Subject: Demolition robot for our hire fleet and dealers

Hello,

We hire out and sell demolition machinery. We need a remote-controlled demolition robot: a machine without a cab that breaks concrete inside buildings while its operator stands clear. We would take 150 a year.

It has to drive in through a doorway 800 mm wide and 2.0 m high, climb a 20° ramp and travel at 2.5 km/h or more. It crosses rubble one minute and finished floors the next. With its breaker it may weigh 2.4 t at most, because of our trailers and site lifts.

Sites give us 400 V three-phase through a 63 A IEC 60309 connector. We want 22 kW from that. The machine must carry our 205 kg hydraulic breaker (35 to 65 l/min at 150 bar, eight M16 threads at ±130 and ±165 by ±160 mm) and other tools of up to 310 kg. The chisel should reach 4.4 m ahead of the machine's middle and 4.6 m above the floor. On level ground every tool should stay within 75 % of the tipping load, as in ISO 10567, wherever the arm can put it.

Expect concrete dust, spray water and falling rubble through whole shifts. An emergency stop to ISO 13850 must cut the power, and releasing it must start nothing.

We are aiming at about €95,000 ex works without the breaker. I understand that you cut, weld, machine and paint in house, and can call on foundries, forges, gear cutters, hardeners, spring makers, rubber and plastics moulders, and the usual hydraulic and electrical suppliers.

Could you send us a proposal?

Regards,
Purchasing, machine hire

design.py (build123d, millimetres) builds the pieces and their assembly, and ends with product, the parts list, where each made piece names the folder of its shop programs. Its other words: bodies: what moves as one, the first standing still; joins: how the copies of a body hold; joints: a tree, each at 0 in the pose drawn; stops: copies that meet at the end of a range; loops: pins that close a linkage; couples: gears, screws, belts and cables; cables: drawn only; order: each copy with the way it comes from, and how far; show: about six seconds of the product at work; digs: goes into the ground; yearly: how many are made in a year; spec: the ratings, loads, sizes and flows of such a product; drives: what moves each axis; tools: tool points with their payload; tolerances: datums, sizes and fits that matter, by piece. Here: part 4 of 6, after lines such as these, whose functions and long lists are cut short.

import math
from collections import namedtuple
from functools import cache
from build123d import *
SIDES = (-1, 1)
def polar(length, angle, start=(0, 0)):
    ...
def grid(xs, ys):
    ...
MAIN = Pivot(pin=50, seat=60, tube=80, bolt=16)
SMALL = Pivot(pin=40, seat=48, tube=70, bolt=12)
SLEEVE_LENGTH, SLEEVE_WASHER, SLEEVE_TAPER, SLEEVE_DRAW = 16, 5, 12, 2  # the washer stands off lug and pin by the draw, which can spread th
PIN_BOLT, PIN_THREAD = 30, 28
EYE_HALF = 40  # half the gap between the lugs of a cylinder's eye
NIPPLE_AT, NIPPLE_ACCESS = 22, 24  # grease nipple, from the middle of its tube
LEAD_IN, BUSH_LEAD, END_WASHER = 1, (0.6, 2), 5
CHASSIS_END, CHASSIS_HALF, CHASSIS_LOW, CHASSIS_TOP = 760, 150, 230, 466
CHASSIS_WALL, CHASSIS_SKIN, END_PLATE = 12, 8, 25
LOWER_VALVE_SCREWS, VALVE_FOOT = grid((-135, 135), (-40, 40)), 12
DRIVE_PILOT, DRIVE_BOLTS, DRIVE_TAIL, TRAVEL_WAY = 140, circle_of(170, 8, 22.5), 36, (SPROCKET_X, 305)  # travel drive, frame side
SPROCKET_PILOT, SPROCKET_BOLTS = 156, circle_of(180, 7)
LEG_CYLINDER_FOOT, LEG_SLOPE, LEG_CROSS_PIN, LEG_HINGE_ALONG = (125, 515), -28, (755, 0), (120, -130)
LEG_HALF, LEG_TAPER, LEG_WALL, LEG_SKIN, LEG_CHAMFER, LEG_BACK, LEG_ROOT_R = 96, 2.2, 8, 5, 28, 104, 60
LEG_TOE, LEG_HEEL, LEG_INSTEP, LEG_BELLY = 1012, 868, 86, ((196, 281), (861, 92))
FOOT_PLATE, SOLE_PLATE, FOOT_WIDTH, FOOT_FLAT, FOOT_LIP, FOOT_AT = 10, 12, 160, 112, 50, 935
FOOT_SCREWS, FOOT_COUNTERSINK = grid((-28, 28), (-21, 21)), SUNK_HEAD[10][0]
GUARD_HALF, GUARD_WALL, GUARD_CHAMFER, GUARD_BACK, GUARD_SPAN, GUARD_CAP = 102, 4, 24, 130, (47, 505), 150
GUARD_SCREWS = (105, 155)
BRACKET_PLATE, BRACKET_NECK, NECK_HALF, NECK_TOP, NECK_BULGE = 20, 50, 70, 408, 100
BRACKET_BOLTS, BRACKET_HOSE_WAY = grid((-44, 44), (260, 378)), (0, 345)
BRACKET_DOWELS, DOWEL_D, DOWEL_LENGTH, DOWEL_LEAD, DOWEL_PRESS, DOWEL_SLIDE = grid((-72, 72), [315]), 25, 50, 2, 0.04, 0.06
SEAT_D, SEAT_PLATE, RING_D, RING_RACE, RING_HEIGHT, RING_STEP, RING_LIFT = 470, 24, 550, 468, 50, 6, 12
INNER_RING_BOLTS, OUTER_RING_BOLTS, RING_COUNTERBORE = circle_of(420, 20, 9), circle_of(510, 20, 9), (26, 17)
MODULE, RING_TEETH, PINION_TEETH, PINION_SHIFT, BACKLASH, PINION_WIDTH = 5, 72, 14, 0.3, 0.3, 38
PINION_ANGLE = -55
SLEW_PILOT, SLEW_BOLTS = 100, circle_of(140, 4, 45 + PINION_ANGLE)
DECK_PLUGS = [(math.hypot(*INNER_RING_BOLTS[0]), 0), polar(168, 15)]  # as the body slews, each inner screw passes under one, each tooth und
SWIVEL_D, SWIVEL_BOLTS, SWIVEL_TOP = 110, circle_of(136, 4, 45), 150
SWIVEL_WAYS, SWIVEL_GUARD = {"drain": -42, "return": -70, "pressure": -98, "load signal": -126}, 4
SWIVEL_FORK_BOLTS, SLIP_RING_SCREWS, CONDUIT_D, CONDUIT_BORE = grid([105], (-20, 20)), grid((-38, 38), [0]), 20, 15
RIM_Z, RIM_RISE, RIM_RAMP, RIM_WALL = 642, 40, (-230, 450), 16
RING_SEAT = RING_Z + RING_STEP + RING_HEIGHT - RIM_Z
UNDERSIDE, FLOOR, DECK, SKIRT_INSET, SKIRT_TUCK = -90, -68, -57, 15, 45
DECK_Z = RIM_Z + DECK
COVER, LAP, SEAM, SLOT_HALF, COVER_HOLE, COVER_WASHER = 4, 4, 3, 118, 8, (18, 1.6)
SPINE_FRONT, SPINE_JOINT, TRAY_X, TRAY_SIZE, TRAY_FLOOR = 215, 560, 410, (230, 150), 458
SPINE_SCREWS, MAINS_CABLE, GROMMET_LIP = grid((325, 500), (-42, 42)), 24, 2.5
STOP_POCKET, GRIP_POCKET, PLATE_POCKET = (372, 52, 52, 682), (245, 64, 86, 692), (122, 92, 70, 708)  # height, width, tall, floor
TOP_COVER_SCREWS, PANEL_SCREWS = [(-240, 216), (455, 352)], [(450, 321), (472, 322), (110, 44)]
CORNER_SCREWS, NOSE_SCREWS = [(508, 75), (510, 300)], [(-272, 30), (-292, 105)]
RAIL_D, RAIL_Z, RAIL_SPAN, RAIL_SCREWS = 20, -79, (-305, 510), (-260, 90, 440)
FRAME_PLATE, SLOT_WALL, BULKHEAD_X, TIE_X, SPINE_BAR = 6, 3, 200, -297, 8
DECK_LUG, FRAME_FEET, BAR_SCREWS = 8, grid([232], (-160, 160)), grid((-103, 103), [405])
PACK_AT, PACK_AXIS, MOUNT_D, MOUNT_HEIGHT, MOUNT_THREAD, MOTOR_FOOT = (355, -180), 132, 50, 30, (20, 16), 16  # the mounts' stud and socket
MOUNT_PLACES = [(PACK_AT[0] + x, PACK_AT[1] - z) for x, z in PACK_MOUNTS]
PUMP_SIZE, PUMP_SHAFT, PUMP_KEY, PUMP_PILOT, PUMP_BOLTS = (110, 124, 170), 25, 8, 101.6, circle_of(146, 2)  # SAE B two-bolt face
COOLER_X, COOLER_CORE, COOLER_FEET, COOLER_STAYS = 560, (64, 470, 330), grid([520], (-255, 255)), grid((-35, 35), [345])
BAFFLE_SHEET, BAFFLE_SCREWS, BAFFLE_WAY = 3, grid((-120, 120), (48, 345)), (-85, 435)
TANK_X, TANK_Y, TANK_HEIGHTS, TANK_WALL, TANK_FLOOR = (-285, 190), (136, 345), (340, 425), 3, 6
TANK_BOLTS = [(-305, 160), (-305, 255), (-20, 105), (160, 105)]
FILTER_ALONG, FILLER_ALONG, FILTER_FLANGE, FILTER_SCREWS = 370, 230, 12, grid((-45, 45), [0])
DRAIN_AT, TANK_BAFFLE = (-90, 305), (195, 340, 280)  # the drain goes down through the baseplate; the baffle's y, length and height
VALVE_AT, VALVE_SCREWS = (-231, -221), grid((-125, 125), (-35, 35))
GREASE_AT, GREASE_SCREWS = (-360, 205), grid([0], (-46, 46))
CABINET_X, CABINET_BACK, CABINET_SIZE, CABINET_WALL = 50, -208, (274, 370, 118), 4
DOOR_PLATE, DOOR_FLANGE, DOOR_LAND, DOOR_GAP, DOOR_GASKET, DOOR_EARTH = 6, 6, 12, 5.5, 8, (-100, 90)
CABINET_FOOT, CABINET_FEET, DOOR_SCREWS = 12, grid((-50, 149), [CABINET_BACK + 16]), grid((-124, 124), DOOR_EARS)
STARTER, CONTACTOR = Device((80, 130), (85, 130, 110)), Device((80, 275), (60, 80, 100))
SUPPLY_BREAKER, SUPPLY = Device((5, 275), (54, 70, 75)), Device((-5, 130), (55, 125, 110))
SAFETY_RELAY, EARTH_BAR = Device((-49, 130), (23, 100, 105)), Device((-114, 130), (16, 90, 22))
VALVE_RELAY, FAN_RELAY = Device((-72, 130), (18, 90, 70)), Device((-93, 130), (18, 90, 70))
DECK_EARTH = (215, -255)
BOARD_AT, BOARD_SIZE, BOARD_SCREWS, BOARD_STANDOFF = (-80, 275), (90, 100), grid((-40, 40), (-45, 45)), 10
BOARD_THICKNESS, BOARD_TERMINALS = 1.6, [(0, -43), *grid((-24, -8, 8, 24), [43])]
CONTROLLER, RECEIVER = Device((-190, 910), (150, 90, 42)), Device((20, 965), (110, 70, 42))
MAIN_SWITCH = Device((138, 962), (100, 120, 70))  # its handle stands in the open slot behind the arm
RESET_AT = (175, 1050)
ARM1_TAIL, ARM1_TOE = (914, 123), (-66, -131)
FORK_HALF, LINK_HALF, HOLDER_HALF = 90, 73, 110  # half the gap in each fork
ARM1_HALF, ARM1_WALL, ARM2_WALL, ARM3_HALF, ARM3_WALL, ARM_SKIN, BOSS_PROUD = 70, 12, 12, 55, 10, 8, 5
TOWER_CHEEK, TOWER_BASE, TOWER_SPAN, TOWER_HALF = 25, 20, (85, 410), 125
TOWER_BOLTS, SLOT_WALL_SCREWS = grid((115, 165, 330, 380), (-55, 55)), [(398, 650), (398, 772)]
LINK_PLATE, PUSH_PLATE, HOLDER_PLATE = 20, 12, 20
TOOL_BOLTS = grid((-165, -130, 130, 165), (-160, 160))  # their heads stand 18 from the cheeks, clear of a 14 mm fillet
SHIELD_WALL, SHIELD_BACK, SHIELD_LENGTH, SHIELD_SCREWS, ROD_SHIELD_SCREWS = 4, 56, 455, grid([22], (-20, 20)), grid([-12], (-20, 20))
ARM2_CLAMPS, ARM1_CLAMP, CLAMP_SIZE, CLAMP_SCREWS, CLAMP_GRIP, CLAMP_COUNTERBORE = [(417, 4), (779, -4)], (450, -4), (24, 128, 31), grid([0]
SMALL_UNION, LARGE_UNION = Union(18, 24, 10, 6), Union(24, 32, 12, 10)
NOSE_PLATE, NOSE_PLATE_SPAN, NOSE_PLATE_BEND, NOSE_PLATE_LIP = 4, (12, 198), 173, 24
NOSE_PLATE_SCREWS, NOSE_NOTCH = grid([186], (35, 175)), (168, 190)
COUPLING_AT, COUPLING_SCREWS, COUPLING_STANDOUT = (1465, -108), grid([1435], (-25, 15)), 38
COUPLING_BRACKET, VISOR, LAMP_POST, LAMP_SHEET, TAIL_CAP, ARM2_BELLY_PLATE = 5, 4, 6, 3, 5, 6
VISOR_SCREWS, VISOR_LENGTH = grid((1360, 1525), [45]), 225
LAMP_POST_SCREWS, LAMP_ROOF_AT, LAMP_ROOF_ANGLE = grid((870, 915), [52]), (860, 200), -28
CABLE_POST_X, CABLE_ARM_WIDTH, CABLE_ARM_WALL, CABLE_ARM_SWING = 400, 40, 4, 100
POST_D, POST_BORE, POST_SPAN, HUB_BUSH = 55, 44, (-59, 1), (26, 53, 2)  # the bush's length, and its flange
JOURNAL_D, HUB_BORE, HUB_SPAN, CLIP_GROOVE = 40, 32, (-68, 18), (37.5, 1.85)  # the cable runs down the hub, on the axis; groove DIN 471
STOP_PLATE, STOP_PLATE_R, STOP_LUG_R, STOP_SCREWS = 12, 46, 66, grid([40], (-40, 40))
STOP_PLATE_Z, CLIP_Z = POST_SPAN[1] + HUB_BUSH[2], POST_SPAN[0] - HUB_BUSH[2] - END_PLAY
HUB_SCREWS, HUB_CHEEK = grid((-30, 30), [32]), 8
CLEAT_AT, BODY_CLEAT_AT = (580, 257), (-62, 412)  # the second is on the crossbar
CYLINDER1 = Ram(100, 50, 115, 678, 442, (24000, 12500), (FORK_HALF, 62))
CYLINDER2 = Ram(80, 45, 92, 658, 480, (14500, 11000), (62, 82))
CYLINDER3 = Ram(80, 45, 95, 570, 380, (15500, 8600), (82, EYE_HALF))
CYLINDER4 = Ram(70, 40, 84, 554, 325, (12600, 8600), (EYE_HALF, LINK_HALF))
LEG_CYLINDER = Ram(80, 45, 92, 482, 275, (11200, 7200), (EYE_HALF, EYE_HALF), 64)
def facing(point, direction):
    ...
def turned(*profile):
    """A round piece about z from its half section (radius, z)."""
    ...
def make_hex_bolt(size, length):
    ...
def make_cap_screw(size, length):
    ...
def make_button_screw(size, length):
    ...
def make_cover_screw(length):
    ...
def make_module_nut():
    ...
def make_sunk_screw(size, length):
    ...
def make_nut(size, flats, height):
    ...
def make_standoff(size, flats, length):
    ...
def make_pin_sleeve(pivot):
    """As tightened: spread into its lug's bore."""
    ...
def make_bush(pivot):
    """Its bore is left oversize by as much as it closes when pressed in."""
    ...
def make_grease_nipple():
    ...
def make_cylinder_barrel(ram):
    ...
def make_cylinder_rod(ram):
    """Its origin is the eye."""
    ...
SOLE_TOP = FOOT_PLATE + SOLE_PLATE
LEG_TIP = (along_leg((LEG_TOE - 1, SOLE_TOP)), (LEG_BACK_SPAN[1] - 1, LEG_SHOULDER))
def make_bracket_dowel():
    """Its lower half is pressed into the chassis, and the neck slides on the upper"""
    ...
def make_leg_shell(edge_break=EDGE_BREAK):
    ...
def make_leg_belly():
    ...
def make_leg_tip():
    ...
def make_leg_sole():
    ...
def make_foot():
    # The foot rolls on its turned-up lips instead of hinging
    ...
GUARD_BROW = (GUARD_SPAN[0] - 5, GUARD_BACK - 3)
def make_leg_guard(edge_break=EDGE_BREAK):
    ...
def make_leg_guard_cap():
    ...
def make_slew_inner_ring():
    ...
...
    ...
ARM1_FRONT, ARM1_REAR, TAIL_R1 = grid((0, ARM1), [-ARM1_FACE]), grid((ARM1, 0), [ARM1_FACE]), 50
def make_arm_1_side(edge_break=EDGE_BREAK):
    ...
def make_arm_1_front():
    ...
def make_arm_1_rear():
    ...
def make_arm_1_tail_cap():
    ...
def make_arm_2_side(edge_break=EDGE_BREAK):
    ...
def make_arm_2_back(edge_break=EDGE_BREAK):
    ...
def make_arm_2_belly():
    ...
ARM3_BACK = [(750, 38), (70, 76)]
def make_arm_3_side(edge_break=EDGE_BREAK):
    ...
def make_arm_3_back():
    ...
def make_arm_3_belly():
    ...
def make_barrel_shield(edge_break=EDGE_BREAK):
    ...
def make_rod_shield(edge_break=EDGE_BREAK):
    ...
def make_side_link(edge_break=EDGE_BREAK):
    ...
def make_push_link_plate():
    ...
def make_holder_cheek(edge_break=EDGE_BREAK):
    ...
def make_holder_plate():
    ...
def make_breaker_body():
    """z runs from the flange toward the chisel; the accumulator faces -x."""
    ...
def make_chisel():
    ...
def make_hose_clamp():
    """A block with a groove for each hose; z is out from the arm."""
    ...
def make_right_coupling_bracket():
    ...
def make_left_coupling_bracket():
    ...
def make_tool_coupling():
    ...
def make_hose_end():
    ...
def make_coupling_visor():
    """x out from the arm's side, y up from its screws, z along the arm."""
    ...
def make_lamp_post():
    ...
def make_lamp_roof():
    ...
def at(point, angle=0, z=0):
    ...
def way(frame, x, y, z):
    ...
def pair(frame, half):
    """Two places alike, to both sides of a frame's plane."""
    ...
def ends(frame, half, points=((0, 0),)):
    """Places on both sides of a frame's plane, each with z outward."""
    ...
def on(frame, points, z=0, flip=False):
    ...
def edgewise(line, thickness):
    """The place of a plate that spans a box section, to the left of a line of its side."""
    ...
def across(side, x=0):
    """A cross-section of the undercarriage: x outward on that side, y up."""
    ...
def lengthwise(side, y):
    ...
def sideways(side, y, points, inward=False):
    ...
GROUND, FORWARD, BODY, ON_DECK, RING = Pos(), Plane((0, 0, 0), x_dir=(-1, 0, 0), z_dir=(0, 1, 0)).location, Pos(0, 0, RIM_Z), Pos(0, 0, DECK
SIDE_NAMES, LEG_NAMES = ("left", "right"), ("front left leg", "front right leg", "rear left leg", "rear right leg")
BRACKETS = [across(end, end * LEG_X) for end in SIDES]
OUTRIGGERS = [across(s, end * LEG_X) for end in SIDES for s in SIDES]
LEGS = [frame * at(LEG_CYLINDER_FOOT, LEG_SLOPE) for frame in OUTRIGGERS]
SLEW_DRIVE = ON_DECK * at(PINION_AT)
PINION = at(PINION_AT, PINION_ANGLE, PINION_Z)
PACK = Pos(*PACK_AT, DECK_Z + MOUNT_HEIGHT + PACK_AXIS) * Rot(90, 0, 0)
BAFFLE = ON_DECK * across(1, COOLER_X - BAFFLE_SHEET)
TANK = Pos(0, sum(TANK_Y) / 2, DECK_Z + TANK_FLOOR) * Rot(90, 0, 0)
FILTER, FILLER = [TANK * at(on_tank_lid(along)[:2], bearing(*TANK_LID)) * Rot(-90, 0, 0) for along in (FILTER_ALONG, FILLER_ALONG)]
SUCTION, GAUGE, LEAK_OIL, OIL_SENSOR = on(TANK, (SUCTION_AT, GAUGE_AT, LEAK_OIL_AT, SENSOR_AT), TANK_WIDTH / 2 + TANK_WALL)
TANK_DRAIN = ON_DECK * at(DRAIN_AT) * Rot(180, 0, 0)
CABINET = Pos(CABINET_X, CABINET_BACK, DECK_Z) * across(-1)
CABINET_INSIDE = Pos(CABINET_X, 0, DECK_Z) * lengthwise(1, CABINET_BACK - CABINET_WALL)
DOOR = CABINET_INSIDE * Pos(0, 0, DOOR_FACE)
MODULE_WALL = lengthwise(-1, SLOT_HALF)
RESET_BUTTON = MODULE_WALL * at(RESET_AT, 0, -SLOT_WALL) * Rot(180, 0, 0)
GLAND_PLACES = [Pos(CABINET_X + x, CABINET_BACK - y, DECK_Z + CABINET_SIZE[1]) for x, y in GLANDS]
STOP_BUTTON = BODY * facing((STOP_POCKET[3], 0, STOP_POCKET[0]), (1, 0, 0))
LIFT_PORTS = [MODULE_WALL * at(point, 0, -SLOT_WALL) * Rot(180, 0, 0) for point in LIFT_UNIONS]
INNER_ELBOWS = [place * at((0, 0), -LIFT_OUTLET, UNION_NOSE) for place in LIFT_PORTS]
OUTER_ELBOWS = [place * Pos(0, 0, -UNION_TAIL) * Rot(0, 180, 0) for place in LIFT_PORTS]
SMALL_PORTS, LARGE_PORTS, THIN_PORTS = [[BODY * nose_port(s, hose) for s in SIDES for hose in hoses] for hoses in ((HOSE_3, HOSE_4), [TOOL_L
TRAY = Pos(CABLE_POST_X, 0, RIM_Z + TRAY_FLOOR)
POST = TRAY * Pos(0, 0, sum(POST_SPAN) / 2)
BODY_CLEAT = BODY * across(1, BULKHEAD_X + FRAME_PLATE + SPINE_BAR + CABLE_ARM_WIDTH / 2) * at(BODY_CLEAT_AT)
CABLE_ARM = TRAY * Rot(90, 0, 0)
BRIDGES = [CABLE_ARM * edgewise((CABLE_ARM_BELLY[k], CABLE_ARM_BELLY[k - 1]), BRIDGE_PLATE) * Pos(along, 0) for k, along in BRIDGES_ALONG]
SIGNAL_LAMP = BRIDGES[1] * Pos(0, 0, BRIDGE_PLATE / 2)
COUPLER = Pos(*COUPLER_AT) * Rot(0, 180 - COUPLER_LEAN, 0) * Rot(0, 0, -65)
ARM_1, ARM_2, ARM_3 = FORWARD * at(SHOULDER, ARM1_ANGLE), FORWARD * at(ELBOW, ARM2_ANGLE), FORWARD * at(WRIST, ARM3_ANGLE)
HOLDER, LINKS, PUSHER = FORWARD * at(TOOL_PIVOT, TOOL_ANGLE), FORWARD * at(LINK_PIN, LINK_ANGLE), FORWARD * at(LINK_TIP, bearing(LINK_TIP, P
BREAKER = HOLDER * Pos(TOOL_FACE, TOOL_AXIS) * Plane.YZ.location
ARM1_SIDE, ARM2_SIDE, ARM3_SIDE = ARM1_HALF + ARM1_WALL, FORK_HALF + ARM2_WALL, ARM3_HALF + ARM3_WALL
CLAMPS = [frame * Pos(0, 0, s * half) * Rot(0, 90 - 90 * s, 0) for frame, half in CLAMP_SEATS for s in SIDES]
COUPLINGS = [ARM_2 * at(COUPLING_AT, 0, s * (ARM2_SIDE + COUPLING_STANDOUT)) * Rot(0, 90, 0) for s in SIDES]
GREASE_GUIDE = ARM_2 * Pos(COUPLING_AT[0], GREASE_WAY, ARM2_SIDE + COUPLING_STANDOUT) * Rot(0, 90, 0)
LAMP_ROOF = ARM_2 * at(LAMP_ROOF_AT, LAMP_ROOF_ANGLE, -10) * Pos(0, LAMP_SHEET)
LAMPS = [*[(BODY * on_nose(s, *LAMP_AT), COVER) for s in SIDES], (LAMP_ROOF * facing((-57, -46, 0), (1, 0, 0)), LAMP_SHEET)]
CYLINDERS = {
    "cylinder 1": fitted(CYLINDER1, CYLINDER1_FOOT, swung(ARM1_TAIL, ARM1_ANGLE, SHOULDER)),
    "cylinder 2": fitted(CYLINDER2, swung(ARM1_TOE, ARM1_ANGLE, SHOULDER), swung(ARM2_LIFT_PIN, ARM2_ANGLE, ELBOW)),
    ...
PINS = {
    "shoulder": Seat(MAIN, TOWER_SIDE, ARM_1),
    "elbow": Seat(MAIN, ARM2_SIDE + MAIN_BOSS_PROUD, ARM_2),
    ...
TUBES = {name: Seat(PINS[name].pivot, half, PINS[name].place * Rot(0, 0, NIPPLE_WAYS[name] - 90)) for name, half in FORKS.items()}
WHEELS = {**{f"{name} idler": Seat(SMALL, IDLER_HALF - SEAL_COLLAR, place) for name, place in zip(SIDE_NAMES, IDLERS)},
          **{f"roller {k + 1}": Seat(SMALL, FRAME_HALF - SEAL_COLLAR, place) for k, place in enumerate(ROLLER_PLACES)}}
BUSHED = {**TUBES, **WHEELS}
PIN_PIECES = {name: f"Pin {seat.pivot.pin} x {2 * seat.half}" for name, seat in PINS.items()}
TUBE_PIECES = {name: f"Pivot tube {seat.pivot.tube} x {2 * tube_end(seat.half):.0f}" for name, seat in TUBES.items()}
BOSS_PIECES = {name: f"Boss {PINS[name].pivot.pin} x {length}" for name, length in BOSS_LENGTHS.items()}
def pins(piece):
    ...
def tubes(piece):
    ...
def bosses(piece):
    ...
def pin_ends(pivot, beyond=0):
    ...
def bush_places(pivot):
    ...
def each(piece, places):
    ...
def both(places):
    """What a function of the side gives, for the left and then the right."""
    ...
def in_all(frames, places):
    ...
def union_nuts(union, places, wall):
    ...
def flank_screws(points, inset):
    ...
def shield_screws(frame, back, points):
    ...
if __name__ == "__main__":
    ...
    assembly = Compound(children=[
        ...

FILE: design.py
        *each(make_bracket_dowel(), both(lambda end: on(across(end, end * CHASSIS_END), BRACKET_DOWELS, END_PLATE))),  # Bracket dowel
        *each(make_hex_bolt(20, 200), in_all(BRACKETS, on(GROUND, BRACKET_BOLTS, EYE_HALF + BRACKET_PLATE))),  # Bracket bolt
        *each(make_leg_shell(), LEGS),  # Leg shell
        *each(make_leg_belly(), in_all(OUTRIGGERS, [edgewise(LEG_BELLY, LEG_SKIN)])),  # Leg belly
        *each(make_leg_tip(), in_all(LEGS, [edgewise(LEG_TIP, LEG_SKIN)])),  # Leg tip
        *each(make_leg_sole(), in_all(OUTRIGGERS, [Pos(FOOT_AT, FOOT_PLATE + SOLE_PLATE / 2) * Rot(90, 0, 0)])),  # Leg sole
        *each(make_foot(), in_all(OUTRIGGERS, [Pos(FOOT_AT, 0)])),  # Foot

        *each(make_sunk_screw(10, 35), in_all(OUTRIGGERS, on(Pos(FOOT_AT, 0) * Rot(90, 0, 0), FOOT_SCREWS))),  # Foot screw
        *each(make_nut(10, 16, 8.4), in_all(OUTRIGGERS, on(Pos(FOOT_AT, SOLE_TOP) * Rot(-90, 0, 0), FOOT_SCREWS))),  # Foot nut
        *each(make_leg_guard(), LEGS),  # Leg guard
        *each(make_leg_guard_cap(), in_all(LEGS, [edgewise((GUARD_BROW, polar(1, 180 - LEG_SLOPE, GUARD_BROW)), GUARD_WALL)])),  # Leg guard cap
        *each(make_button_screw(10, 20), in_all(LEGS, shield_screws(GROUND, GUARD_BACK, grid(GUARD_SCREWS, [0])))),  # Leg guard screw
        *each(make_cylinder_barrel(LEG_CYLINDER), LEGS),  # Leg cylinder barrel
        *each(make_cylinder_rod(LEG_CYLINDER), in_all(LEGS, [at(LEG_CROSS_PIN)])),  # Leg cylinder rod

        RING * make_slew_inner_ring(),  # Slew inner ring-1
        RING * make_slew_outer_ring(),  # Slew outer ring-1
        *each(make_cap_screw(16, 55), on(RING, INNER_RING_BOLTS, RING_HEIGHT - RING_COUNTERBORE[1])),  # Inner ring screw
        *each(make_outer_ring_stud(), on(BODY, OUTER_RING_BOLTS, RING_SEAT)),  # Outer ring stud
        *each(make_nut(16, 24, 14.8), on(RING, OUTER_RING_BOLTS, RING_LIFT, flip=True)),  # Outer ring nut
        SLEW_DRIVE * make_slew_motor(),  # Slew motor-1
        SLEW_DRIVE * Rot(0, 0, PINION_ANGLE) * make_slew_motor_shaft(),  # Slew motor shaft-1
        *each(make_cap_screw(12, 35), on(SLEW_DRIVE, SLEW_BOLTS, 16)),  # Slew motor screw
        PINION * Pos(0, 0, PINION_WIDTH / 2) * make_slew_pinion(),  # Slew pinion-1
        PINION * Pos(0, 0, -END_WASHER / 2) * make_pinion_washer(),  # Pinion washer-1
        PINION * Pos(0, 0, -END_WASHER) * Rot(180, 0, 0) * make_hex_bolt(10, 25),  # Pinion bolt-1
        RING * make_swivel_housing(),  # Swivel housing-1
        RING * make_swivel_spool(),  # Swivel spool-1
        *each(make_cap_screw(10, 35), on(RING, SWIVEL_BOLTS, 12)),  # Swivel screw
        ON_DECK * Pos(0, 0, DECK_LUG / 2) * make_swivel_driver(),  # Swivel driver-1
        ON_DECK * Pos(0, 0, DECK_LUG) * Rot(90, 0, 0) * make_swivel_guard(),  # Swivel guard-1
        BODY * Pos(0, 0, UNDERSIDE) * make_deck_seal(),  # Deck seal-1
        *each(make_drain_plug(), on(ON_DECK, DECK_PLUGS)),  # Deck plug
        RING * Pos(0, 0, SWIVEL_TOP) * make_slip_ring_case(),  # Slip ring case-1
        RING * Pos(0, 0, SWIVEL_TOP) * make_slip_ring_core(),  # Slip ring core-1
        *each(make_cap_screw(6, 16), on(RING, SLIP_RING_SCREWS, SWIVEL_TOP + 5)),  # Slip ring screw

        BODY * make_baseplate(),  # Baseplate-1
        *each(make_cap_screw(10, 25), on(ON_DECK, SWIVEL_FORK_BOLTS, DECK_LUG + SWIVEL_GUARD) + on(ON_DECK, FRAME_FEET + COOLER_FEET, DECK_LUG) + on(ON_DECK, TANK_BOLTS, TANK_FLOOR)),  # Deck screw
        *each(make_lashing_eye(), [BODY * seat * Rot(180, 0, 0) for seat in EYE_SEATS]),  # Lashing eye
        *each(make_bumper_rail(), [BODY * Pos(0, s * RAIL_Y, RAIL_Z) * Rot(90 + 90 * s, 0, 0) for s in SIDES]),  # Bumper rail
        *each(make_button_screw(8, 35), both(lambda s: sideways(s, RAIL_Y + RAIL_D / 2, grid(RAIL_SCREWS, [RIM_Z + RAIL_Z])))),  # Rail screw
        *each(make_rubber_mount(), on(ON_DECK, MOUNT_PLACES)),  # Rubber mount
        *each(make_cap_screw(10, 30), on(ON_DECK, MOUNT_PLACES, MOUNT_HEIGHT + MOTOR_FOOT)),  # Motor foot screw
        PACK * make_motor_stator(),  # Motor stator-1
        PACK * make_motor_rotor(),  # Motor rotor-1
        PACK * make_pump_housing(),  # Pump housing-1
        PACK * make_pump_shaft(),  # Pump shaft-1
        *each(make_cap_screw(12, 35), on(PACK, PUMP_BOLTS, 14)),  # Pump screw
        ON_DECK * Pos(COOLER_X, 0) * make_oil_cooler(),  # Oil cooler-1
        BAFFLE * Pos(0, 0, BAFFLE_SHEET / 2) * make_cooler_baffle(),  # Cooler baffle-1
        *each(make_corner_rib(), [BODY * rear_corner(s) for s in SIDES]),  # Corner rib
        *each(make_hex_bolt(8, 16), on(BAFFLE, BAFFLE_SCREWS, flip=True)),  # Cooler baffle bolt
        BAFFLE * at(BAFFLE_WAY, 0, BAFFLE_SHEET) * make_grommet(12, BAFFLE_SHEET),  # Baffle grommet-1
        ON_DECK * Pos(0, 0, TANK_FLOOR / 2) * make_tank_floor(),  # Tank floor-1
        TANK * make_tank_wrapper(),  # Tank wrapper-1
        lengthwise(1, TANK_BAFFLE[0]) * Pos(TANK_X[1] - TANK_WALL - 1, DECK_Z + TANK_FLOOR) * make_tank_baffle(),  # Tank baffle-1
        TANK * Pos(0, 0, (TANK_WIDTH + TANK_WALL) / 2) * make_tank_inner_side(),  # Tank inner side-1
        TANK * Pos(0, 0, -(TANK_WIDTH + TANK_WALL) / 2) * make_tank_outer_side(),  # Tank outer side-1
        TANK * at(PIN_WAY) * make_tank_tube(),  # Tank tube-1
        *each(make_tank_socket(), (LEAK_OIL, GAUGE, FILLER, TANK_DRAIN, OIL_SENSOR)),  # Tank socket
        FILTER * Pos(0, 0, FILTER_FLANGE / 2) * make_filter_flange(),  # Filter flange-1
        FILTER * Pos(0, 0, FILTER_FLANGE) * make_return_filter(),  # Return filter-1
        *each(make_cap_screw(8, 20), on(FILTER, FILTER_SCREWS, FILTER_FLANGE + 10)),  # Filter screw
        FILLER * Pos(0, 0, 8) * make_breather(),  # Breather-1
        GAUGE * Pos(0, 0, 8) * make_sight_glass(),  # Sight glass-1
        OIL_SENSOR * Pos(0, 0, 8) * make_oil_sensor(),  # Oil sensor-1
        SUCTION * make_suction_nipple(),  # Suction nipple-1
        LEAK_OIL * Pos(0, 0, 8) * make_leak_oil_nipple(),  # Leak oil nipple-1
        TANK_DRAIN * Pos(0, 0, 8) * make_drain_plug(),  # Drain plug-1
        ON_DECK * at(VALVE_AT) * make_upper_valve_block(),  # Upper valve block-1
        *each(make_cap_screw(8, 25), on(ON_DECK * at(VALVE_AT), VALVE_SCREWS, VALVE_FOOT)),  # Upper valve screw
        ON_DECK * at(GREASE_AT) * make_grease_pump(),  # Grease pump-1
        *each(make_cap_screw(8, 20), on(ON_DECK * at(GREASE_AT), GREASE_SCREWS, 8)),  # Grease pump screw

        CABINET * make_cabinet_shell(),  # Cabinet shell-1
        *each(make_cabinet_end(), pair(CABINET, (CABINET_SIZE[0] + CABINET_WALL) / 2)),  # Cabinet end
        *each(make_cabinet_foot(), on(ON_DECK, CABINET_FEET, CABINET_FOOT / 2)),  # Cabinet foot
        *each(make_cap_screw(8, 25), on(ON_DECK, CABINET_FEET, CABINET_FOOT)),  # Cabinet screw
        DOOR * Pos(0, 0, -DOOR_PLATE - DOOR_GAP - DOOR_FLANGE / 2) * make_cabinet_flange(),  # Cabinet flange-1
        DOOR * Pos(0, 0, DOOR_GASKET / 2 - DOOR_PLATE - DOOR_GAP) * make_door_gasket(),  # Door gasket-1
        *each(turned((3.2, 0), (5, 0), (5, DOOR_GAP), (3.2, DOOR_GAP)), on(DOOR, DOOR_SCREWS, -DOOR_PLATE - DOOR_GAP)),  # Door spacer
        DOOR * Pos(0, 0, -DOOR_PLATE / 2) * make_cabinet_door(),  # Cabinet door-1
        *each(make_button_screw(6, 20), on(DOOR, DOOR_SCREWS)),  # Door screw
        MODULE_WALL * at(MAIN_SWITCH.at, 0, -SLOT_WALL) * Rot(180, 0, 0) * make_switch_handle(),  # Switch handle-1
        RESET_BUTTON * make_reset_button(),  # Reset button-1
        MODULE_WALL * at(RESET_AT) * make_nut(22, 27, 6),  # Reset button nut-1
        DOOR * at(DOOR_EARTH, 0, -DOOR_PLATE) * Rot(180, 0, 0) * make_earth_stud(4),  # Door earth stud-1
        ON_DECK * at(DECK_EARTH) * make_earth_stud(8),  # Deck earth stud-1
        CABINET_INSIDE * at(EARTH_BAR.at) * make_device(EARTH_BAR),  # Earth bar-1
        CABINET_INSIDE * at(STARTER.at) * make_device(STARTER),  # Soft starter-1
        CABINET_INSIDE * at(CONTACTOR.at) * make_device(CONTACTOR),  # Contactor-1
        MODULE_WALL * at(MAIN_SWITCH.at) * make_main_switch(),  # Main switch-1
        CABINET_INSIDE * at(SUPPLY_BREAKER.at) * make_device(SUPPLY_BREAKER),  # Supply circuit breaker-1
        CABINET_INSIDE * at(VALVE_RELAY.at) * make_device(VALVE_RELAY),  # Valve relay-1
        CABINET_INSIDE * at(FAN_RELAY.at) * make_device(FAN_RELAY),  # Fan relay-1
        CABINET_INSIDE * at(SUPPLY.at) * make_device(SUPPLY),  # Power supply-1
        CABINET_INSIDE * at(SAFETY_RELAY.at) * make_device(SAFETY_RELAY),  # Safety relay-1
        MODULE_WALL * at(CONTROLLER.at) * make_device(CONTROLLER),  # Controller-1
        MODULE_WALL * at(RECEIVER.at) * make_device(RECEIVER),  # Radio receiver-1
        *each(make_cap_screw(4, 8), [place for device in CABINET_DEVICES for place in on(CABINET_INSIDE, device_screws(device), 4)]),  # Device screw
        *each(make_cap_screw(4, 14), on(MODULE_WALL, MODULE_SCREWS, 4)),  # Module screw
        *each(make_module_nut(), on(MODULE_WALL, MODULE_SCREWS, -SLOT_WALL, flip=True)),  # Module nut
        *each(make_standoff(3, 5.5, BOARD_STANDOFF), on(CABINET_INSIDE * at(BOARD_AT), BOARD_SCREWS)),  # Board standoff
        CABINET_INSIDE * at(BOARD_AT, 0, BOARD_STANDOFF) * make_fuse_board(),  # Fuse board-1
        *each(make_cap_screw(3, 6), on(CABINET_INSIDE * at(BOARD_AT), BOARD_SCREWS, BOARD_STANDOFF + BOARD_THICKNESS)),  # Board screw
        *each(make_cable_gland(), GLAND_PLACES),  # Cable gland
        *each(make_nut(40, 46, 6), in_all(GLAND_PLACES, [Pos(0, 0, -CABINET_WALL - 6)])),  # Gland nut

        *each(make_side_frame(), [BODY * flank(s) * Pos(0, 0, s * (FRAME_INSET + FRAME_PLATE / 2)) for s in SIDES]),  # Side frame
        *each(make_bulkhead(), [BODY * across(s, BULKHEAD_X + FRAME_PLATE / 2) for s in SIDES]),  # Bulkhead
        *each(make_slot_wall(), [lengthwise(s, SLOT_HALF - SLOT_WALL / 2) for s in SIDES]),  # Slot wall
        *each(make_frame_tie(), [BODY * across(s, TIE_X) for s in SIDES]),  # Frame tie
        *each(make_frame_foot(), on(ON_DECK, FRAME_FEET, DECK_LUG / 2)),  # Frame foot
        *each(make_hex_bolt(8, 20), ends(FORWARD, SLOT_HALF, SLOT_WALL_SCREWS)),  # Slot wall bolt
        BODY * across(1, BULKHEAD_X + FRAME_PLATE + SPINE_BAR / 2) * make_crossbar(),  # Crossbar-1
        BODY * Rot(90, 0, 0) * make_spine_bar(),  # Spine bar-1
        *each(make_cap_screw(6, 16), on(BODY * across(1, BULKHEAD_X + FRAME_PLATE), BAR_SCREWS, SPINE_BAR)),  # Crossbar screw
        *each(make_hex_bolt(8, 20), on(ON_DECK * across(-1, COOLER_X), COOLER_STAYS, SPINE_BAR)),  # Spine bar bolt
        *each(make_standoff(6, 10, GRIP_POCKET[3] - COVER - COOLER_X - COOLER_CORE[0]), on(BODY * across(1, COOLER_X + COOLER_CORE[0]), grid([0], TAIL_SCREWS))),  # Tail standoff
        BODY * TOP_COVER_SEAT * make_left_top_cover(),  # Left top cover-1
        BODY * TOP_COVER_SEAT * make_right_top_cover(),  # Right top cover-1
        BODY * flank(-1) * Pos(0, 0, -LAP) * make_left_side_panel(),  # Left side panel-1
        BODY * flank(1) * Pos(0, 0, LAP) * make_right_side_panel(),  # Right side panel-1
        BODY * make_left_rear_cover(),  # Left rear cover-1
        BODY * make_right_rear_cover(),  # Right rear cover-1
        BODY * make_left_louvre(),  # Left louvre-1
        BODY * make_right_louvre(),  # Right louvre-1
        BODY * make_left_nose_cover(),  # Left nose cover-1
        BODY * make_right_nose_cover(),  # Right nose cover-1
        BODY * make_spine_cover(),  # Spine cover-1
        BODY * make_tail_cover(),  # Tail cover-1
        *each(make_cover_screw(12), flank_screws(PANEL_SCREWS + CORNER_SCREWS + NOSE_SCREWS, LAP) + on(BODY, SPINE_SCREWS, TRAY_FLOOR)
              + on(BODY * across(1, GRIP_POCKET[3]), grid([0], TAIL_SCREWS)) + both(lambda s: [BODY * on_nose(s, *screw) for screw in NOSE_PLATE_SCREWS])
              + in_all([BODY * rear_corner(s) for s in SIDES], RIB_HOLES)),  # Cover screw
        *each(make_cover_screw(16), flank_screws(TOP_COVER_SCREWS, 0)),  # Top cover screw
        *each(make_work_lamp(), [place for place, _ in LAMPS]),  # Work lamp
        *each(make_nut(16, 24, 8), [place * Pos(0, 0, -wall - 8) for place, wall in LAMPS]),  # Lamp nut
        STOP_BUTTON * make_stop_button(),  # Emergency stop button-1
        BODY * nose_plate(-1) * make_left_nose_plate(),  # Left nose plate-1
        BODY * nose_plate(1) * make_right_nose_plate(),  # Right nose plate-1
        *each(make_grommet(THIN_GROMMET, NOSE_PLATE), THIN_PORTS),  # Grommet 18
        *each(make_bulkhead_union(SMALL_UNION), SMALL_PORTS + LIFT_PORTS),  # Bulkhead union 18
        *union_nuts(SMALL_UNION, SMALL_PORTS, NOSE_PLATE) + union_nuts(SMALL_UNION, LIFT_PORTS, SLOT_WALL),  # Union nut 18
        *each(make_bulkhead_union(LARGE_UNION), LARGE_PORTS),  # Bulkhead union 24
        *union_nuts(LARGE_UNION, LARGE_PORTS, NOSE_PLATE),  # Union nut 24
        *each(make_swivel_elbow(), OUTER_ELBOWS + INNER_ELBOWS),  # Swivel elbow
        STOP_BUTTON * Pos(0, 0, -COVER - 6) * make_nut(22, 27, 6),  # Stop button nut-1

        POST * make_cable_post(),  # Cable post-1
        *each(make_cap_screw(12, 25), on(TRAY, STOP_SCREWS, -COVER)),  # Stop screw
        *each(make_nut(12, 18, 10.8), on(TRAY, STOP_SCREWS, -COVER - SPINE_BAR, flip=True)),  # Stop nut
        TRAY * make_cable_arm_hub(),  # Cable arm hub-1
        *each(make_hub_bush(), ends(POST, (POST_SPAN[1] - POST_SPAN[0]) / 2)),  # Hub bush
        TRAY * Pos(0, 0, CLIP_Z - CLIP_GROOVE[1] / 2) * make_hub_circlip(),  # Hub circlip-1
        *each(make_mains_grommet(), ends(TRAY * Pos(0, 0, sum(HUB_SPAN) / 2), (HUB_SPAN[1] - HUB_SPAN[0]) / 2)),  # Mains grommet
        TRAY * Pos(0, 0, STOP_PLATE_Z + STOP_PLATE / 2) * make_stop_plate(),  # Stop plate-1
        *each(make_cable_arm_side(), pair(CABLE_ARM, (CABLE_ARM_WIDTH + CABLE_ARM_WALL) / 2)),  # Cable arm side
        CABLE_ARM * make_cable_arm_back(),  # Cable arm back-1
        *each(make_cable_arm_bridge(), BRIDGES),  # Cable arm bridge
        *each(make_cable_arm_cheek(), pair(CABLE_ARM, CABLE_ARM_WIDTH / 2 + CABLE_ARM_WALL + HUB_CHEEK / 2)),  # Cable arm cheek
        *each(make_nut(8, 13, CABLE_ARM_WIDTH), on(CABLE_ARM, HUB_SCREWS, -CABLE_ARM_WIDTH / 2)),  # Cable arm spacer
        *each(make_hex_bolt(8, 25), ends(CABLE_ARM, CABLE_ARM_WIDTH / 2 + CABLE_ARM_WALL + HUB_CHEEK, HUB_SCREWS)),  # Cable arm bolt
        SIGNAL_LAMP * make_signal_lamp(),  # Signal lamp-1
        *each(make_cable_cleat(), (CABLE_ARM * at(CLEAT_AT), BODY_CLEAT)),  # Cable cleat
        BODY_CLEAT * Pos(0, 0, -CABLE_ARM_WIDTH / 2 - SPINE_BAR) * Rot(180, 0, 0) * make_button_screw(6, 14),  # Body cleat screw-1
        *each(make_button_screw(6, 10), ends(CABLE_ARM, CABLE_ARM_WIDTH / 2 + CABLE_ARM_WALL, [CLEAT_AT])),  # Cleat screw
        COUPLER * make_mains_plug(),  # Mains plug-1
        COUPLER * make_mains_coupler(),  # Mains coupler-1

        ON_DECK * Pos(0, 0, TOWER_BASE / 2) * Rot(0, 0, 180) * make_tower_base(),  # Tower base-1
        *each(make_tower_cheek(), pair(FORWARD, FORK_HALF + TOWER_CHEEK / 2)),  # Tower cheek
        *each(make_cap_screw(16, 50), on(ON_DECK, DECK_THREADS[16], TOWER_BASE)),  # Tower screw
        *each(make_arm_1_side(), pair(ARM_1, ARM1_HALF + ARM1_WALL / 2)),  # Arm 1 side
        ARM_1 * edgewise(ARM1_FRONT, ARM_SKIN) * make_arm_1_front(),  # Arm 1 front-1
        ARM_1 * edgewise(ARM1_REAR, ARM_SKIN) * make_arm_1_rear(),  # Arm 1 rear-1

        ARM_1 * at(ARM1_TAIL) * make_arm_1_tail_cap(),  # Arm 1 tail cap-1
        *each(make_arm_2_side(), pair(ARM_2, FORK_HALF + ARM2_WALL / 2)),  # Arm 2 side
        ARM_2 * make_arm_2_back(),  # Arm 2 back-1
        ARM_2 * make_arm_2_belly(),  # Arm 2 belly-1
        *each(make_arm_3_side(), pair(ARM_3, ARM3_HALF + ARM3_WALL / 2)),  # Arm 3 side
        ARM_3 * edgewise(ARM3_BACK, ARM_SKIN) * make_arm_3_back(),  # Arm 3 back-1
        ARM_3 * make_arm_3_belly(),  # Arm 3 belly-1
        CYLINDERS["cylinder 1"].foot * make_cylinder_barrel(CYLINDER1),  # Cylinder 1 barrel-1
        CYLINDERS["cylinder 1"].eye * make_cylinder_rod(CYLINDER1),  # Cylinder 1 rod-1
        CYLINDERS["cylinder 2"].foot * make_cylinder_barrel(CYLINDER2),  # Cylinder 2 barrel-1
        CYLINDERS["cylinder 2"].eye * make_cylinder_rod(CYLINDER2),  # Cylinder 2 rod-1
        CYLINDERS["cylinder 3"].foot * make_cylinder_barrel(CYLINDER3),  # Cylinder 3 barrel-1
        CYLINDERS["cylinder 3"].eye * make_cylinder_rod(CYLINDER3),  # Cylinder 3 rod-1
        CYLINDERS["cylinder 4"].foot * make_cylinder_barrel(CYLINDER4),  # Cylinder 4 barrel-1
        CYLINDERS["cylinder 4"].eye * make_cylinder_rod(CYLINDER4),  # Cylinder 4 rod-1
        CYLINDERS["cylinder 4"].foot * make_barrel_shield(),  # Barrel shield-1
        CYLINDERS["cylinder 4"].eye * make_rod_shield(),  # Rod shield-1
        *each(make_button_screw(8, 16), shield_screws(CYLINDERS["cylinder 4"].foot, SHIELD_BACK, SHIELD_SCREWS)
              + shield_screws(CYLINDERS["cylinder 4"].eye, SHIELD_BACK + SHIELD_WALL + 2, ROD_SHIELD_SCREWS)),  # Shield screw
        *each(make_side_link(), pair(LINKS, LINK_HALF + LINK_PLATE / 2)),  # Side link
        *each(make_push_link_plate(), pair(PUSHER, 50)),  # Push link plate
        *each(make_holder_cheek(), pair(HOLDER, HOLDER_HALF + HOLDER_PLATE / 2)),  # Holder cheek
        BREAKER * Pos(0, 0, -HOLDER_PLATE / 2) * make_holder_plate(),  # Holder plate-1
        BREAKER * make_breaker_body(),  # Breaker body-1
        BREAKER * make_chisel(),  # Chisel-1
        *each(make_cap_screw(16, 45), on(BREAKER, TOOL_BOLTS, -HOLDER_PLATE, flip=True)),  # Breaker screw
        *each(make_hose_clamp(), CLAMPS),  # Hose clamp
        *each(make_cap_screw(8, 30), in_all(CLAMPS, on(GROUND, CLAMP_SCREWS, CLAMP_GRIP))),  # Clamp screw
        ARM_2 * at(COUPLING_AT, 0, -ARM2_SIDE) * Rot(90, 0, 0) * make_left_coupling_bracket(),  # Left coupling bracket-1
        ARM_2 * at(COUPLING_AT, 0, ARM2_SIDE) * Rot(90, 0, 0) * make_right_coupling_bracket(),  # Right coupling bracket-1
        GREASE_GUIDE * make_grommet(THIN_GROMMET, COUPLING_BRACKET),  # Grease line grommet-1
        *each(make_tool_coupling(), COUPLINGS),  # Tool coupling
        *each(make_nut(24, 32, 10), in_all(COUPLINGS, [Pos(0, 0, -15)])),  # Coupling nut
        *each(make_hose_end(), in_all(COUPLINGS, [Pos(0, 0, -40)])),  # Hose end
        *each(make_coupling_visor(), [ARM_2 * Pos((VISOR_SCREWS[0][0] + VISOR_SCREWS[1][0]) / 2, VISOR_SCREWS[0][1], s * ARM2_SIDE) * Rot(0, -90 * s, 0) for s in SIDES]),  # Coupling visor
        ARM_2 * Pos(0, 0, -ARM2_SIDE - LAMP_POST / 2) * make_lamp_post(),  # Lamp post-1
        LAMP_ROOF * make_lamp_roof(),  # Lamp roof-1
        *each(make_hex_bolt(8, 14), ends(ARM_2, ARM2_SIDE + COUPLING_BRACKET, COUPLING_SCREWS) + ends(ARM_2, ARM2_SIDE + VISOR, VISOR_SCREWS) + on(ARM_2, LAMP_POST_SCREWS, -ARM2_SIDE - LAMP_POST, flip=True)),  # Arm fitting bolt

        *pins("Pin 50 x 230"),  # Pin 50 x 230
        *pins("Pin 50 x 260"),  # Pin 50 x 260
        *pins("Pin 40 x 120"),  # Pin 40 x 120
        *pins("Pin 40 x 140"),  # Pin 40 x 140
        *pins("Pin 40 x 174"),  # Pin 40 x 174
        *pins("Pin 40 x 186"),  # Pin 40 x 186
        *pins("Pin 40 x 214"),  # Pin 40 x 214
        *pins("Pin 40 x 230"),  # Pin 40 x 230
        *pins("Pin 40 x 260"),  # Pin 40 x 260
        *tubes("Pivot tube 80 x 172"),  # Pivot tube 80 x 172
        *tubes("Pivot tube 80 x 212"),  # Pivot tube 80 x 212
        *tubes("Pivot tube 70 x 138"),  # Pivot tube 70 x 138
        *tubes("Pivot tube 70 x 212"),  # Pivot tube 70 x 212
        *bosses("Boss 50 x 25"),  # Boss 50 x 25
        *bosses("Boss 40 x 20"),  # Boss 40 x 20
        *bosses("Boss 40 x 30"),  # Boss 40 x 30
        *bosses("Boss 40 x 47"),  # Boss 40 x 47
        *bosses("Boss 40 x 25"),  # Boss 40 x 25
        *each(make_bush(MAIN), bush_places(MAIN)),  # Bush 50
        *each(make_bush(SMALL), bush_places(SMALL)),  # Bush 40
        *each(make_grease_nipple(), [seat.place * facing((0, seat.pivot.tube / 2, NIPPLE_AT), (0, 1, 0)) for seat in TUBES.values()]),  # Grease nipple
        *each(make_pin_sleeve(MAIN), pin_ends(MAIN)),  # Pin sleeve 50
        *each(make_pin_sleeve(SMALL), pin_ends(SMALL)),  # Pin sleeve 40
        *each(make_hex_bolt(MAIN.bolt, PIN_BOLT), pin_ends(MAIN, SLEEVE_WASHER)),  # Pin bolt 50
        *each(make_hex_bolt(SMALL.bolt, PIN_BOLT), pin_ends(SMALL, SLEEVE_WASHER)),  # Pin bolt 40
    ])


# ---------------------------------------------------------------- order of assembly, bodies and joins
ABOVE, BELOW, AHEAD, BEHIND, LEFT, RIGHT = [0, 0, 1], [0, 0, -1], [-1, 0, 0], [1, 0, 0], [0, -1, 0], [0, 1, 0]
BODIES, JOINS = {"chassis": []}, []


def copies(piece, count=1, group=0):
    """The names in one of the equal groups into which a piece's copies fall."""
    return [f"{piece}-{group * count + k + 1}" for k in range(count)]


def put(names, source=None, travel=80, **more):
    step = {"put": [names] if isinstance(names, str) else names, **more}
    return [{**step, "from": source, "travel": travel} if source else step]


def built(name, steps, source=None, travel=80, **more):
    """A group that is built aside and then put in."""
    return [{"group": name, "steps": steps}, *put(f"@{name}", source, travel, **more)]


def members(steps):
    return [name for step in steps for name in (members(step["steps"]) if "group" in step else step["put"]) if name[0] != "@"]


def rides(body, steps):
    """Gives a body what these steps put in, but for what already has one."""
    taken = {name for names in BODIES.values() for name in names}
    BODIES.setdefault(body, []).extend(name for name in members(steps) if name not in taken)
    return steps


def joined(kind, name, others, source, travel=80):
    JOINS.extend([name, other, kind] for other in others)
    return put(name, source, travel)


def weld(name, others, source, travel=80):
    return joined("weld", name, others, source, travel)  # MAG


def unit(fixed, moving, source, travel):
    """The two parts of a bought unit, each as (body, copy)."""
    for body, name in (fixed, moving):
        rides(body, put(name))
    return put([fixed[1], moving[1]], source, travel)


def numbered(pieces, name, count=1):
    """The copies at a pivot, from a table of the piece at each."""
    return copies(pieces[name], count, [key for key in pieces if pieces[key] == pieces[name]].index(name))


def end_pieces(table, kind, name):
    names = numbered({key: f"{kind} {seat.pivot.pin}" for key, seat in table.items()}, name, 2)
    return [(copy, way(table[name].place, 0, 0, s)) for copy, s in zip(names, SIDES)]


def pinned(name, body, lugs=None):
    """The bolts draw the slit sleeves up the pin's tapers until they are a force fit in the lugs, which are bosses unless given."""
    seat = PINS[name]
    steps = put(numbered(PIN_PIECES, name), way(seat.place, 0, 0, -1), 2 * seat.half + 30)
    for (sleeve, source), lug in zip(end_pieces(PINS, "Pin sleeve", name), lugs or numbered(BOSS_PIECES, name, 2)):
        steps += joined("press", sleeve, [lug], source, 45)
    for bolt, source in end_pieces(PINS, "Pin bolt", name):
        steps += put(bolt, source, 45)
    return rides(body, steps)


def bushed(name, host=None):
    """A pivot tube has a grease nipple between its bushes."""
    steps = [step for copy, source in end_pieces(BUSHED, "Bush", name) for step in joined("press", copy, host or numbered(TUBE_PIECES, name), source)]
    return steps if host else steps + put(f"Grease nipple-{list(TUBES).index(name) + 1}", way(TUBES[name].place, 0, 1, 0), 50)


def sealed(name, hub, axle):
    """A roller or idler, packed with grease between its two seals, on its axle."""
    k, sources = list(WHEELS).index(name), [way(WHEELS[name].place, 0, 0, s) for s in SIDES]

    def pressed(piece, host):
        return [step for copy, source in zip(copies(piece, 2, k), sources) for step in joined("press", copy, [host], source)]

    return rides(name, bushed(name, [hub]) + pressed("Wheel seal", hub)) + put(axle, LEFT, 180) + pressed("Seal collar", axle)


def tube_in(name, plates):
    return weld(*numbered(TUBE_PIECES, name), plates, way(TUBES[name].place, 0, 0, 1), 260)


def bosses_in(name, plates):
    return [step for boss, host, s in zip(numbered(BOSS_PIECES, name, 2), plates, SIDES) for step in weld(boss, [host], way(PINS[name].place, 0, 0, s))]


def chassis_steps():
    sides, top, floor = copies("Chassis side", 2), "Chassis top-1", "Chassis floor-1"
    steps = put(floor) + weld(sides[0], [floor], LEFT) + weld(sides[1], [floor], RIGHT) + weld(top, sides, ABOVE) + weld("Ring seat-1", [top], ABOVE)
    steps += weld("Chassis end-1", [*sides, top, floor], AHEAD) + weld("Chassis end-2", [*sides, top, floor], BEHIND)
    steps += weld("Chassis pad-1", sides[:1], LEFT) + weld("Chassis pad-2", sides[1:], RIGHT)
    steps += [step for k, source in enumerate((AHEAD, BEHIND)) for dowel in copies("Bracket dowel", 2, k) for step in joined("press", dowel, [f"Chassis end-{k + 1}"], source)]
    steps += put("Chassis earth stud-1", path=[[0, 0, 20], [150, 0, 0], [0, 0, 260]])
    valves = put("Belly hatch-1") + put("Lower valve block-1", ABOVE) + put(copies("Lower valve screw", 4), ABOVE, 140)
    return steps + built("lower valves", valves, BELOW, 140) + put(copies("Belly hatch bolt", 6), BELOW, 40)


def track_steps(k):
    side, out, inward = SIDE_NAMES[k], [0, SIDES[k], 0], [0, -SIDES[k], 0]

    def own(piece):
        return f"{piece}-{k + 1}"

    flanges, webs = [own("Widener inner flange"), own("Widener outer flange")], copies("Widener web", 2, k)
    widener = put(own("Widener floor")) + weld(webs[0], [own("Widener floor")], ABOVE) + weld(webs[1], [own("Widener floor")], ABOVE) + weld(own("Widener top"), webs, ABOVE)
    widener += weld(flanges[0], [*webs, own("Widener floor")], inward) + weld(flanges[1], [*webs, own("Widener floor")], out)

    inner, outer, roof, web = [own(f"Track frame {piece}") for piece in ("inner", "outer", "roof", "web")]
    track = put(roof) + weld(web, [roof], BELOW) + weld(inner, [roof, web], inward) + weld(outer, [roof, web], out)
    for guide, wall in zip(copies("Fork guide", 4, k), [inner, inner, outer, outer][::-SIDES[k]]):
        track += weld(guide, [wall], BEHIND, 200)
    cheeks, hub, slider = copies("Idler fork cheek", 2, k), f"{side} idler", f"{side} fork"
    fork = put(own("Idler yoke")) + weld(cheeks[0], [own("Idler yoke")], BEHIND) + weld(cheeks[1], [own("Idler yoke")], BEHIND)
    fork += unit(("chassis", own("Tensioner barrel")), (slider, own("Tensioner ram")), AHEAD, 80) + put(own("Yoke screw"), BEHIND, 230)
    idler = rides(hub, put(own("Idler disc")) + weld(own("Idler hub"), [own("Idler disc")], out, 120)) + sealed(hub, own("Idler hub"), own("Idler axle"))
    fork += built(hub, idler, BEHIND, 200) + put(f"Idler screw-{2 * k + 1}", RIGHT) + put(f"Idler screw-{2 * k + 2}", LEFT)
    track += built(slider, rides(slider, fork), BEHIND, 460) + put(own("Tensioner bolt"), AHEAD, 60)
    for n in range(3 * k + 1, 3 * k + 4):
        roller = rides(f"roller {n}", put(f"Roller-{n}")) + sealed(f"roller {n}", f"Roller-{n}", f"Roller axle-{n}")
        track += built(f"roller {n}", roller, BELOW, 110)
    track += put(copies("Roller bolt", 3, k), out) + put(copies("Inner roller bolt", 3, k), inward)
    track += unit(("chassis", own("Travel motor")), (f"{side} sprocket", own("Travel hub")), out, 320) + put(copies("Travel motor screw", len(DRIVE_BOLTS), k), inward, 130)
    track += rides(f"{side} sprocket", put(own("Sprocket"), out, 140) + put(copies("Sprocket screw", len(SPROCKET_BOLTS), k), out, 140))
    track += put(own("Track hatch"), out) + put(copies("Track hatch bolt", 2, k), out)
    return (built(f"{side} widener", widener, out) + put(copies("Widener bolt", 6, 2 * k), out, 60)
            + built(f"{side} track frame", track, out, 130) + put(copies("Widener bolt", 6, 2 * k + 1), inward, 60) + put(own("Rubber track"), in_place="wound"))  # the endless track is levered over the drawn-back idler


def leg_steps(k):
    name, leg, cylinder = LEG_NAMES[k], LEGS[k], f"{LEG_NAMES[k]} cylinder"

    def own(piece):
        return f"{piece}-{k + 1}"

    shell, down, up = [own("Leg shell")], way(leg, 1, 0, 0), way(leg, 0, 1, 0)
    box = put(shell) + bosses_in(name, shell * 2) + bosses_in(f"{cylinder} eye", shell * 2) + weld(own("Leg tip"), shell, way(leg, 0, -1, 0), 200)
    box += weld(own("Leg belly"), shell, way(leg, 0, -1, 0), 150) + weld(own("Leg sole"), shell, BELOW) + put(own("Foot"), BELOW) + put(copies("Foot screw", len(FOOT_SCREWS), k), BELOW)
    box += put(copies("Foot nut", len(FOOT_SCREWS), k), path=[[0, 0, 20], way(OUTRIGGERS[k], 150, 0, 0)])
    ears = copies("Bracket plate", 2, k // 2)[::SIDES[k // 2] * SIDES[k % 2]]
    guard = put(own("Leg guard")) + weld(own("Leg guard cap"), [own("Leg guard")], ABOVE)
    steps = unit((f"{cylinder} barrel", own("Leg cylinder barrel")), (f"{cylinder} rod", own("Leg cylinder rod")), up, 200) + pinned(f"{cylinder} foot", "chassis", ears)
    steps += built(name, rides(name, box), down, 760) + pinned(name, name) + pinned(f"{cylinder} eye", name)
    return steps + rides(f"{cylinder} barrel", built(f"{name} guard", guard, up, 220) + put(copies("Leg guard screw", 2, k), up))


def outrigger_steps(k):
    out, inward, core, plates = [SIDES[k], 0, 0], [-SIDES[k], 0, 0], copies("Bracket core", 1, k), copies("Bracket plate", 2, k)
    steps = put(core) + weld(plates[0], core, inward) + weld(plates[1], core, out) + weld(f"Bracket neck-{k + 1}", plates[:1], inward)
    legs = (2 * k, 2 * k + 1)
    steps += [step for n in legs for step in tube_in(LEG_NAMES[n], plates)] + [step for n in legs for step in bushed(LEG_NAMES[n]) + leg_steps(n)]
    return built(f"outriggers {k + 1}", steps, out, 150) + put(copies("Bracket bolt", 4, k), out, 250)


def slew_steps():
    steps = unit(("chassis", "Swivel housing-1"), ("body", "Swivel spool-1"), ABOVE, 180) + rides("chassis", put(copies("Swivel screw", 4), ABOVE, 180))
    steps += unit(("chassis", "Slip ring core-1"), ("body", "Slip ring case-1"), ABOVE, 380) + put(copies("Slip ring screw", 2), ABOVE)
    steps += rides("chassis", put("Chassis lid-1", ABOVE, 250) + put(copies("Chassis lid bolt", 6), ABOVE, 250))  # once the undercarriage is piped
    steps += rides("chassis", put("Chassis lid-2", BELOW) + put(copies("Chassis lid bolt", 6, 1), BELOW, 40))
    steps += unit(("chassis", "Slew inner ring-1"), ("body", "Slew outer ring-1"), ABOVE, 180) + rides("chassis", put(copies("Inner ring screw", 20), ABOVE, 180))
    base = put("Baseplate-1") + put(copies("Lashing eye", 4) + copies("Outer ring stud", 20), BELOW) + put(copies("Deck plug", 2), ABOVE, 130)
    steps += built("baseplate", base, ABOVE, 240) + joined("press", "Deck seal-1", ["Swivel spool-1"], ABOVE, 180)
    steps += [step for k, s in enumerate(SIDES) for step in put(copies("Outer ring nut", 10, k), path=[[0, 0, -21.1], [0, -600 * s, 0]])]
    steps += put("Swivel driver-1", path=[[20, 0, 0], [0, 0, 120]]) + put("Swivel guard-1", ABOVE, 130) + put(copies("Deck screw", 2), ABOVE, 160)
    drive = unit(("body", "Slew motor-1"), ("slew pinion", "Slew motor shaft-1"), None, 0)
    drive += rides("slew pinion", put("Slew pinion-1", BELOW) + put("Pinion washer-1", BELOW) + put("Pinion bolt-1", BELOW))
    steps += built("slew drive", drive, ABOVE, 230) + put(copies("Slew motor screw", 4), ABOVE, 300)
    for k, s in enumerate(SIDES):
        steps += put(f"Bumper rail-{k + 1}", [0, s, 0], 260) + put(copies("Rail screw", 3, k), [0, s, 0])
    tower = put("Tower base-1") + weld("Tower cheek-1", ["Tower base-1"], ABOVE) + weld("Tower cheek-2", ["Tower base-1"], ABOVE)
    return rides("body", steps + built("tower", tower, ABOVE, 280) + put(copies("Tower screw", len(TOWER_BOLTS)), ABOVE, 310))


def box_section(name, skins, pivots, lugs):
    """An arm: its skins are welded to one side plate, the other closes the box, then come tubes, bosses and bushes."""
    sides = copies(f"{name.capitalize()} side", 2)
    skins = [f"{name.capitalize()} {skin}-1" for skin in skins]
    steps = put(sides[0]) + [step for skin in skins for step in weld(skin, sides[:1], RIGHT, 200)] + weld(sides[1], skins, RIGHT)
    steps += [step for pivot in pivots for step in tube_in(pivot, sides)] + [step for lug in lugs for step in bosses_in(lug, sides)]
    return rides(name, steps + [step for pivot in pivots for step in bushed(pivot)])


def arm_1_box():
    """The tubes are welded to the sides all round, inside and out, before the skins shut them in; the hose clamps' holes vent the box."""
    sides, pivots = copies("Arm 1 side", 2), ("shoulder", "elbow")
    hubs = [tube for pivot in pivots for tube in numbered(TUBE_PIECES, pivot)]
    steps = put(sides[0]) + weld("Arm 1 tail cap-1", sides[:1], RIGHT, 200) + [step for pivot in pivots for step in tube_in(pivot, sides[:1])]
    steps += weld(sides[1], ["Arm 1 tail cap-1", *hubs], RIGHT)
    steps += [step for skin, s in zip(("front", "rear"), SIDES) for step in weld(f"Arm 1 {skin}-1", sides + hubs, way(ARM_1, 0, s, 0), 200)]
    steps += bosses_in("cylinder 1 eye", sides) + bosses_in("cylinder 2 foot", sides)
    return rides("arm 1", steps + [step for pivot in pivots for step in bushed(pivot)])


def cylinder_in(number, source, travel):
    return unit((f"cylinder {number} barrel", f"Cylinder {number} barrel-1"), (f"cylinder {number} rod", f"Cylinder {number} rod-1"), source, travel)


def arm_steps():
    tower, links, holder = [copies(piece, 2) for piece in ("Tower cheek", "Side link", "Holder cheek")]
    steps = cylinder_in(1, ABOVE, 150) + pinned("cylinder 1 foot", "body", tower)
    steps += built("arm 1", arm_1_box(), path=[way(ARM_1, 75, 0, 0), way(ARM_1, 0, -600, 0)]) + pinned("shoulder", "body", tower) + pinned("cylinder 1 eye", "arm 1")
    steps += cylinder_in(2, way(CYLINDERS["cylinder 2"].foot, 0, -1, 0), 300) + pinned("cylinder 2 foot", "arm 1")
    arm_2 = box_section("arm 2", ("back", "belly"), (), ("elbow", "wrist", "cylinder 2 eye", "cylinder 3 foot"))
    steps += built("arm 2", arm_2, way(ARM_2, 0.6, 0.8, 0), 400) + pinned("elbow", "arm 2") + pinned("cylinder 2 eye", "arm 2")
    steps += cylinder_in(3, way(ARM_2, 0, -1, 0), 220) + pinned("cylinder 3 foot", "arm 2")
    arm_3 = box_section("arm 3", ("back", "belly"), ("wrist", "link", "tool"), ("cylinder 3 eye", "cylinder 4 foot"))
    steps += built("arm 3", arm_3, way(ARM_3, 1, 0.6, 0), 400) + pinned("wrist", "arm 2") + pinned("cylinder 3 eye", "arm 3")
    back = way(CYLINDERS["cylinder 4"].foot, 0, 1, 0)
    steps += cylinder_in(4, back, 200)
    shields = [rides(f"cylinder 4 {part}", put(f"{part.capitalize()} shield-1", back, 160) + put(copies("Shield screw", 2, k), back)) for k, part in enumerate(("barrel", "rod"))]
    steps += shields[0] + pinned("cylinder 4 foot", "arm 3")
    steps += rides("side links", put("Side link-1", LEFT) + put("Side link-2", RIGHT)) + pinned("link", "side links", links) + shields[1] + pinned("cylinder 4 eye", "side links", links)
    plates, tip = copies("Push link plate", 2), numbered(TUBE_PIECES, "link tip")
    pusher = put(tip) + weld(plates[0], tip, LEFT) + weld(plates[1], tip, RIGHT) + tube_in("push", plates) + bushed("link tip") + bushed("push")
    steps += built("push link", rides("push link", pusher), BELOW, 200) + pinned("link tip", "side links", links)
    tool = put("Holder plate-1") + weld("Holder cheek-1", ["Holder plate-1"], LEFT) + weld("Holder cheek-2", ["Holder plate-1"], RIGHT)
    tool += unit(("tool", "Breaker body-1"), ("chisel", "Chisel-1"), way(BREAKER, 0, 0, 1), 80) + put(copies("Breaker screw", len(TOOL_BOLTS)), way(BREAKER, 0, 0, -1), 260)
    return steps + built("tool", rides("tool", tool), path=[[0, 0, -280], [-900, 0, 0]]) + pinned("tool", "tool", holder) + pinned("push", "tool", holder)


def power_pack_steps():
    pack = unit(("body", "Motor stator-1"), ("pump shaft", "Motor rotor-1"), None, 0)
    pack += unit(("body", "Pump housing-1"), ("pump shaft", "Pump shaft-1"), LEFT, 80) + put(copies("Pump screw", 2), LEFT, 240)
    steps = put(copies("Rubber mount", 4), ABOVE, 520) + built("power pack", pack, path=[[0, 0, 90], [560, 0, 0]]) + put(copies("Motor foot screw", 4), ABOVE, 500)
    baffle = put("Cooler baffle-1") + [step for rib in copies("Corner rib", 2) for step in weld(rib, ["Cooler baffle-1"], BEHIND)]
    cooler = put("Oil cooler-1") + built("baffle", baffle, AHEAD) + put(copies("Cooler baffle bolt", 4), AHEAD) + joined("snap", "Baffle grommet-1", ["Cooler baffle-1"], BEHIND)
    return rides("body", steps + built("cooler", cooler, ABOVE, 520) + put(copies("Deck screw", 2, 2), ABOVE, 520))
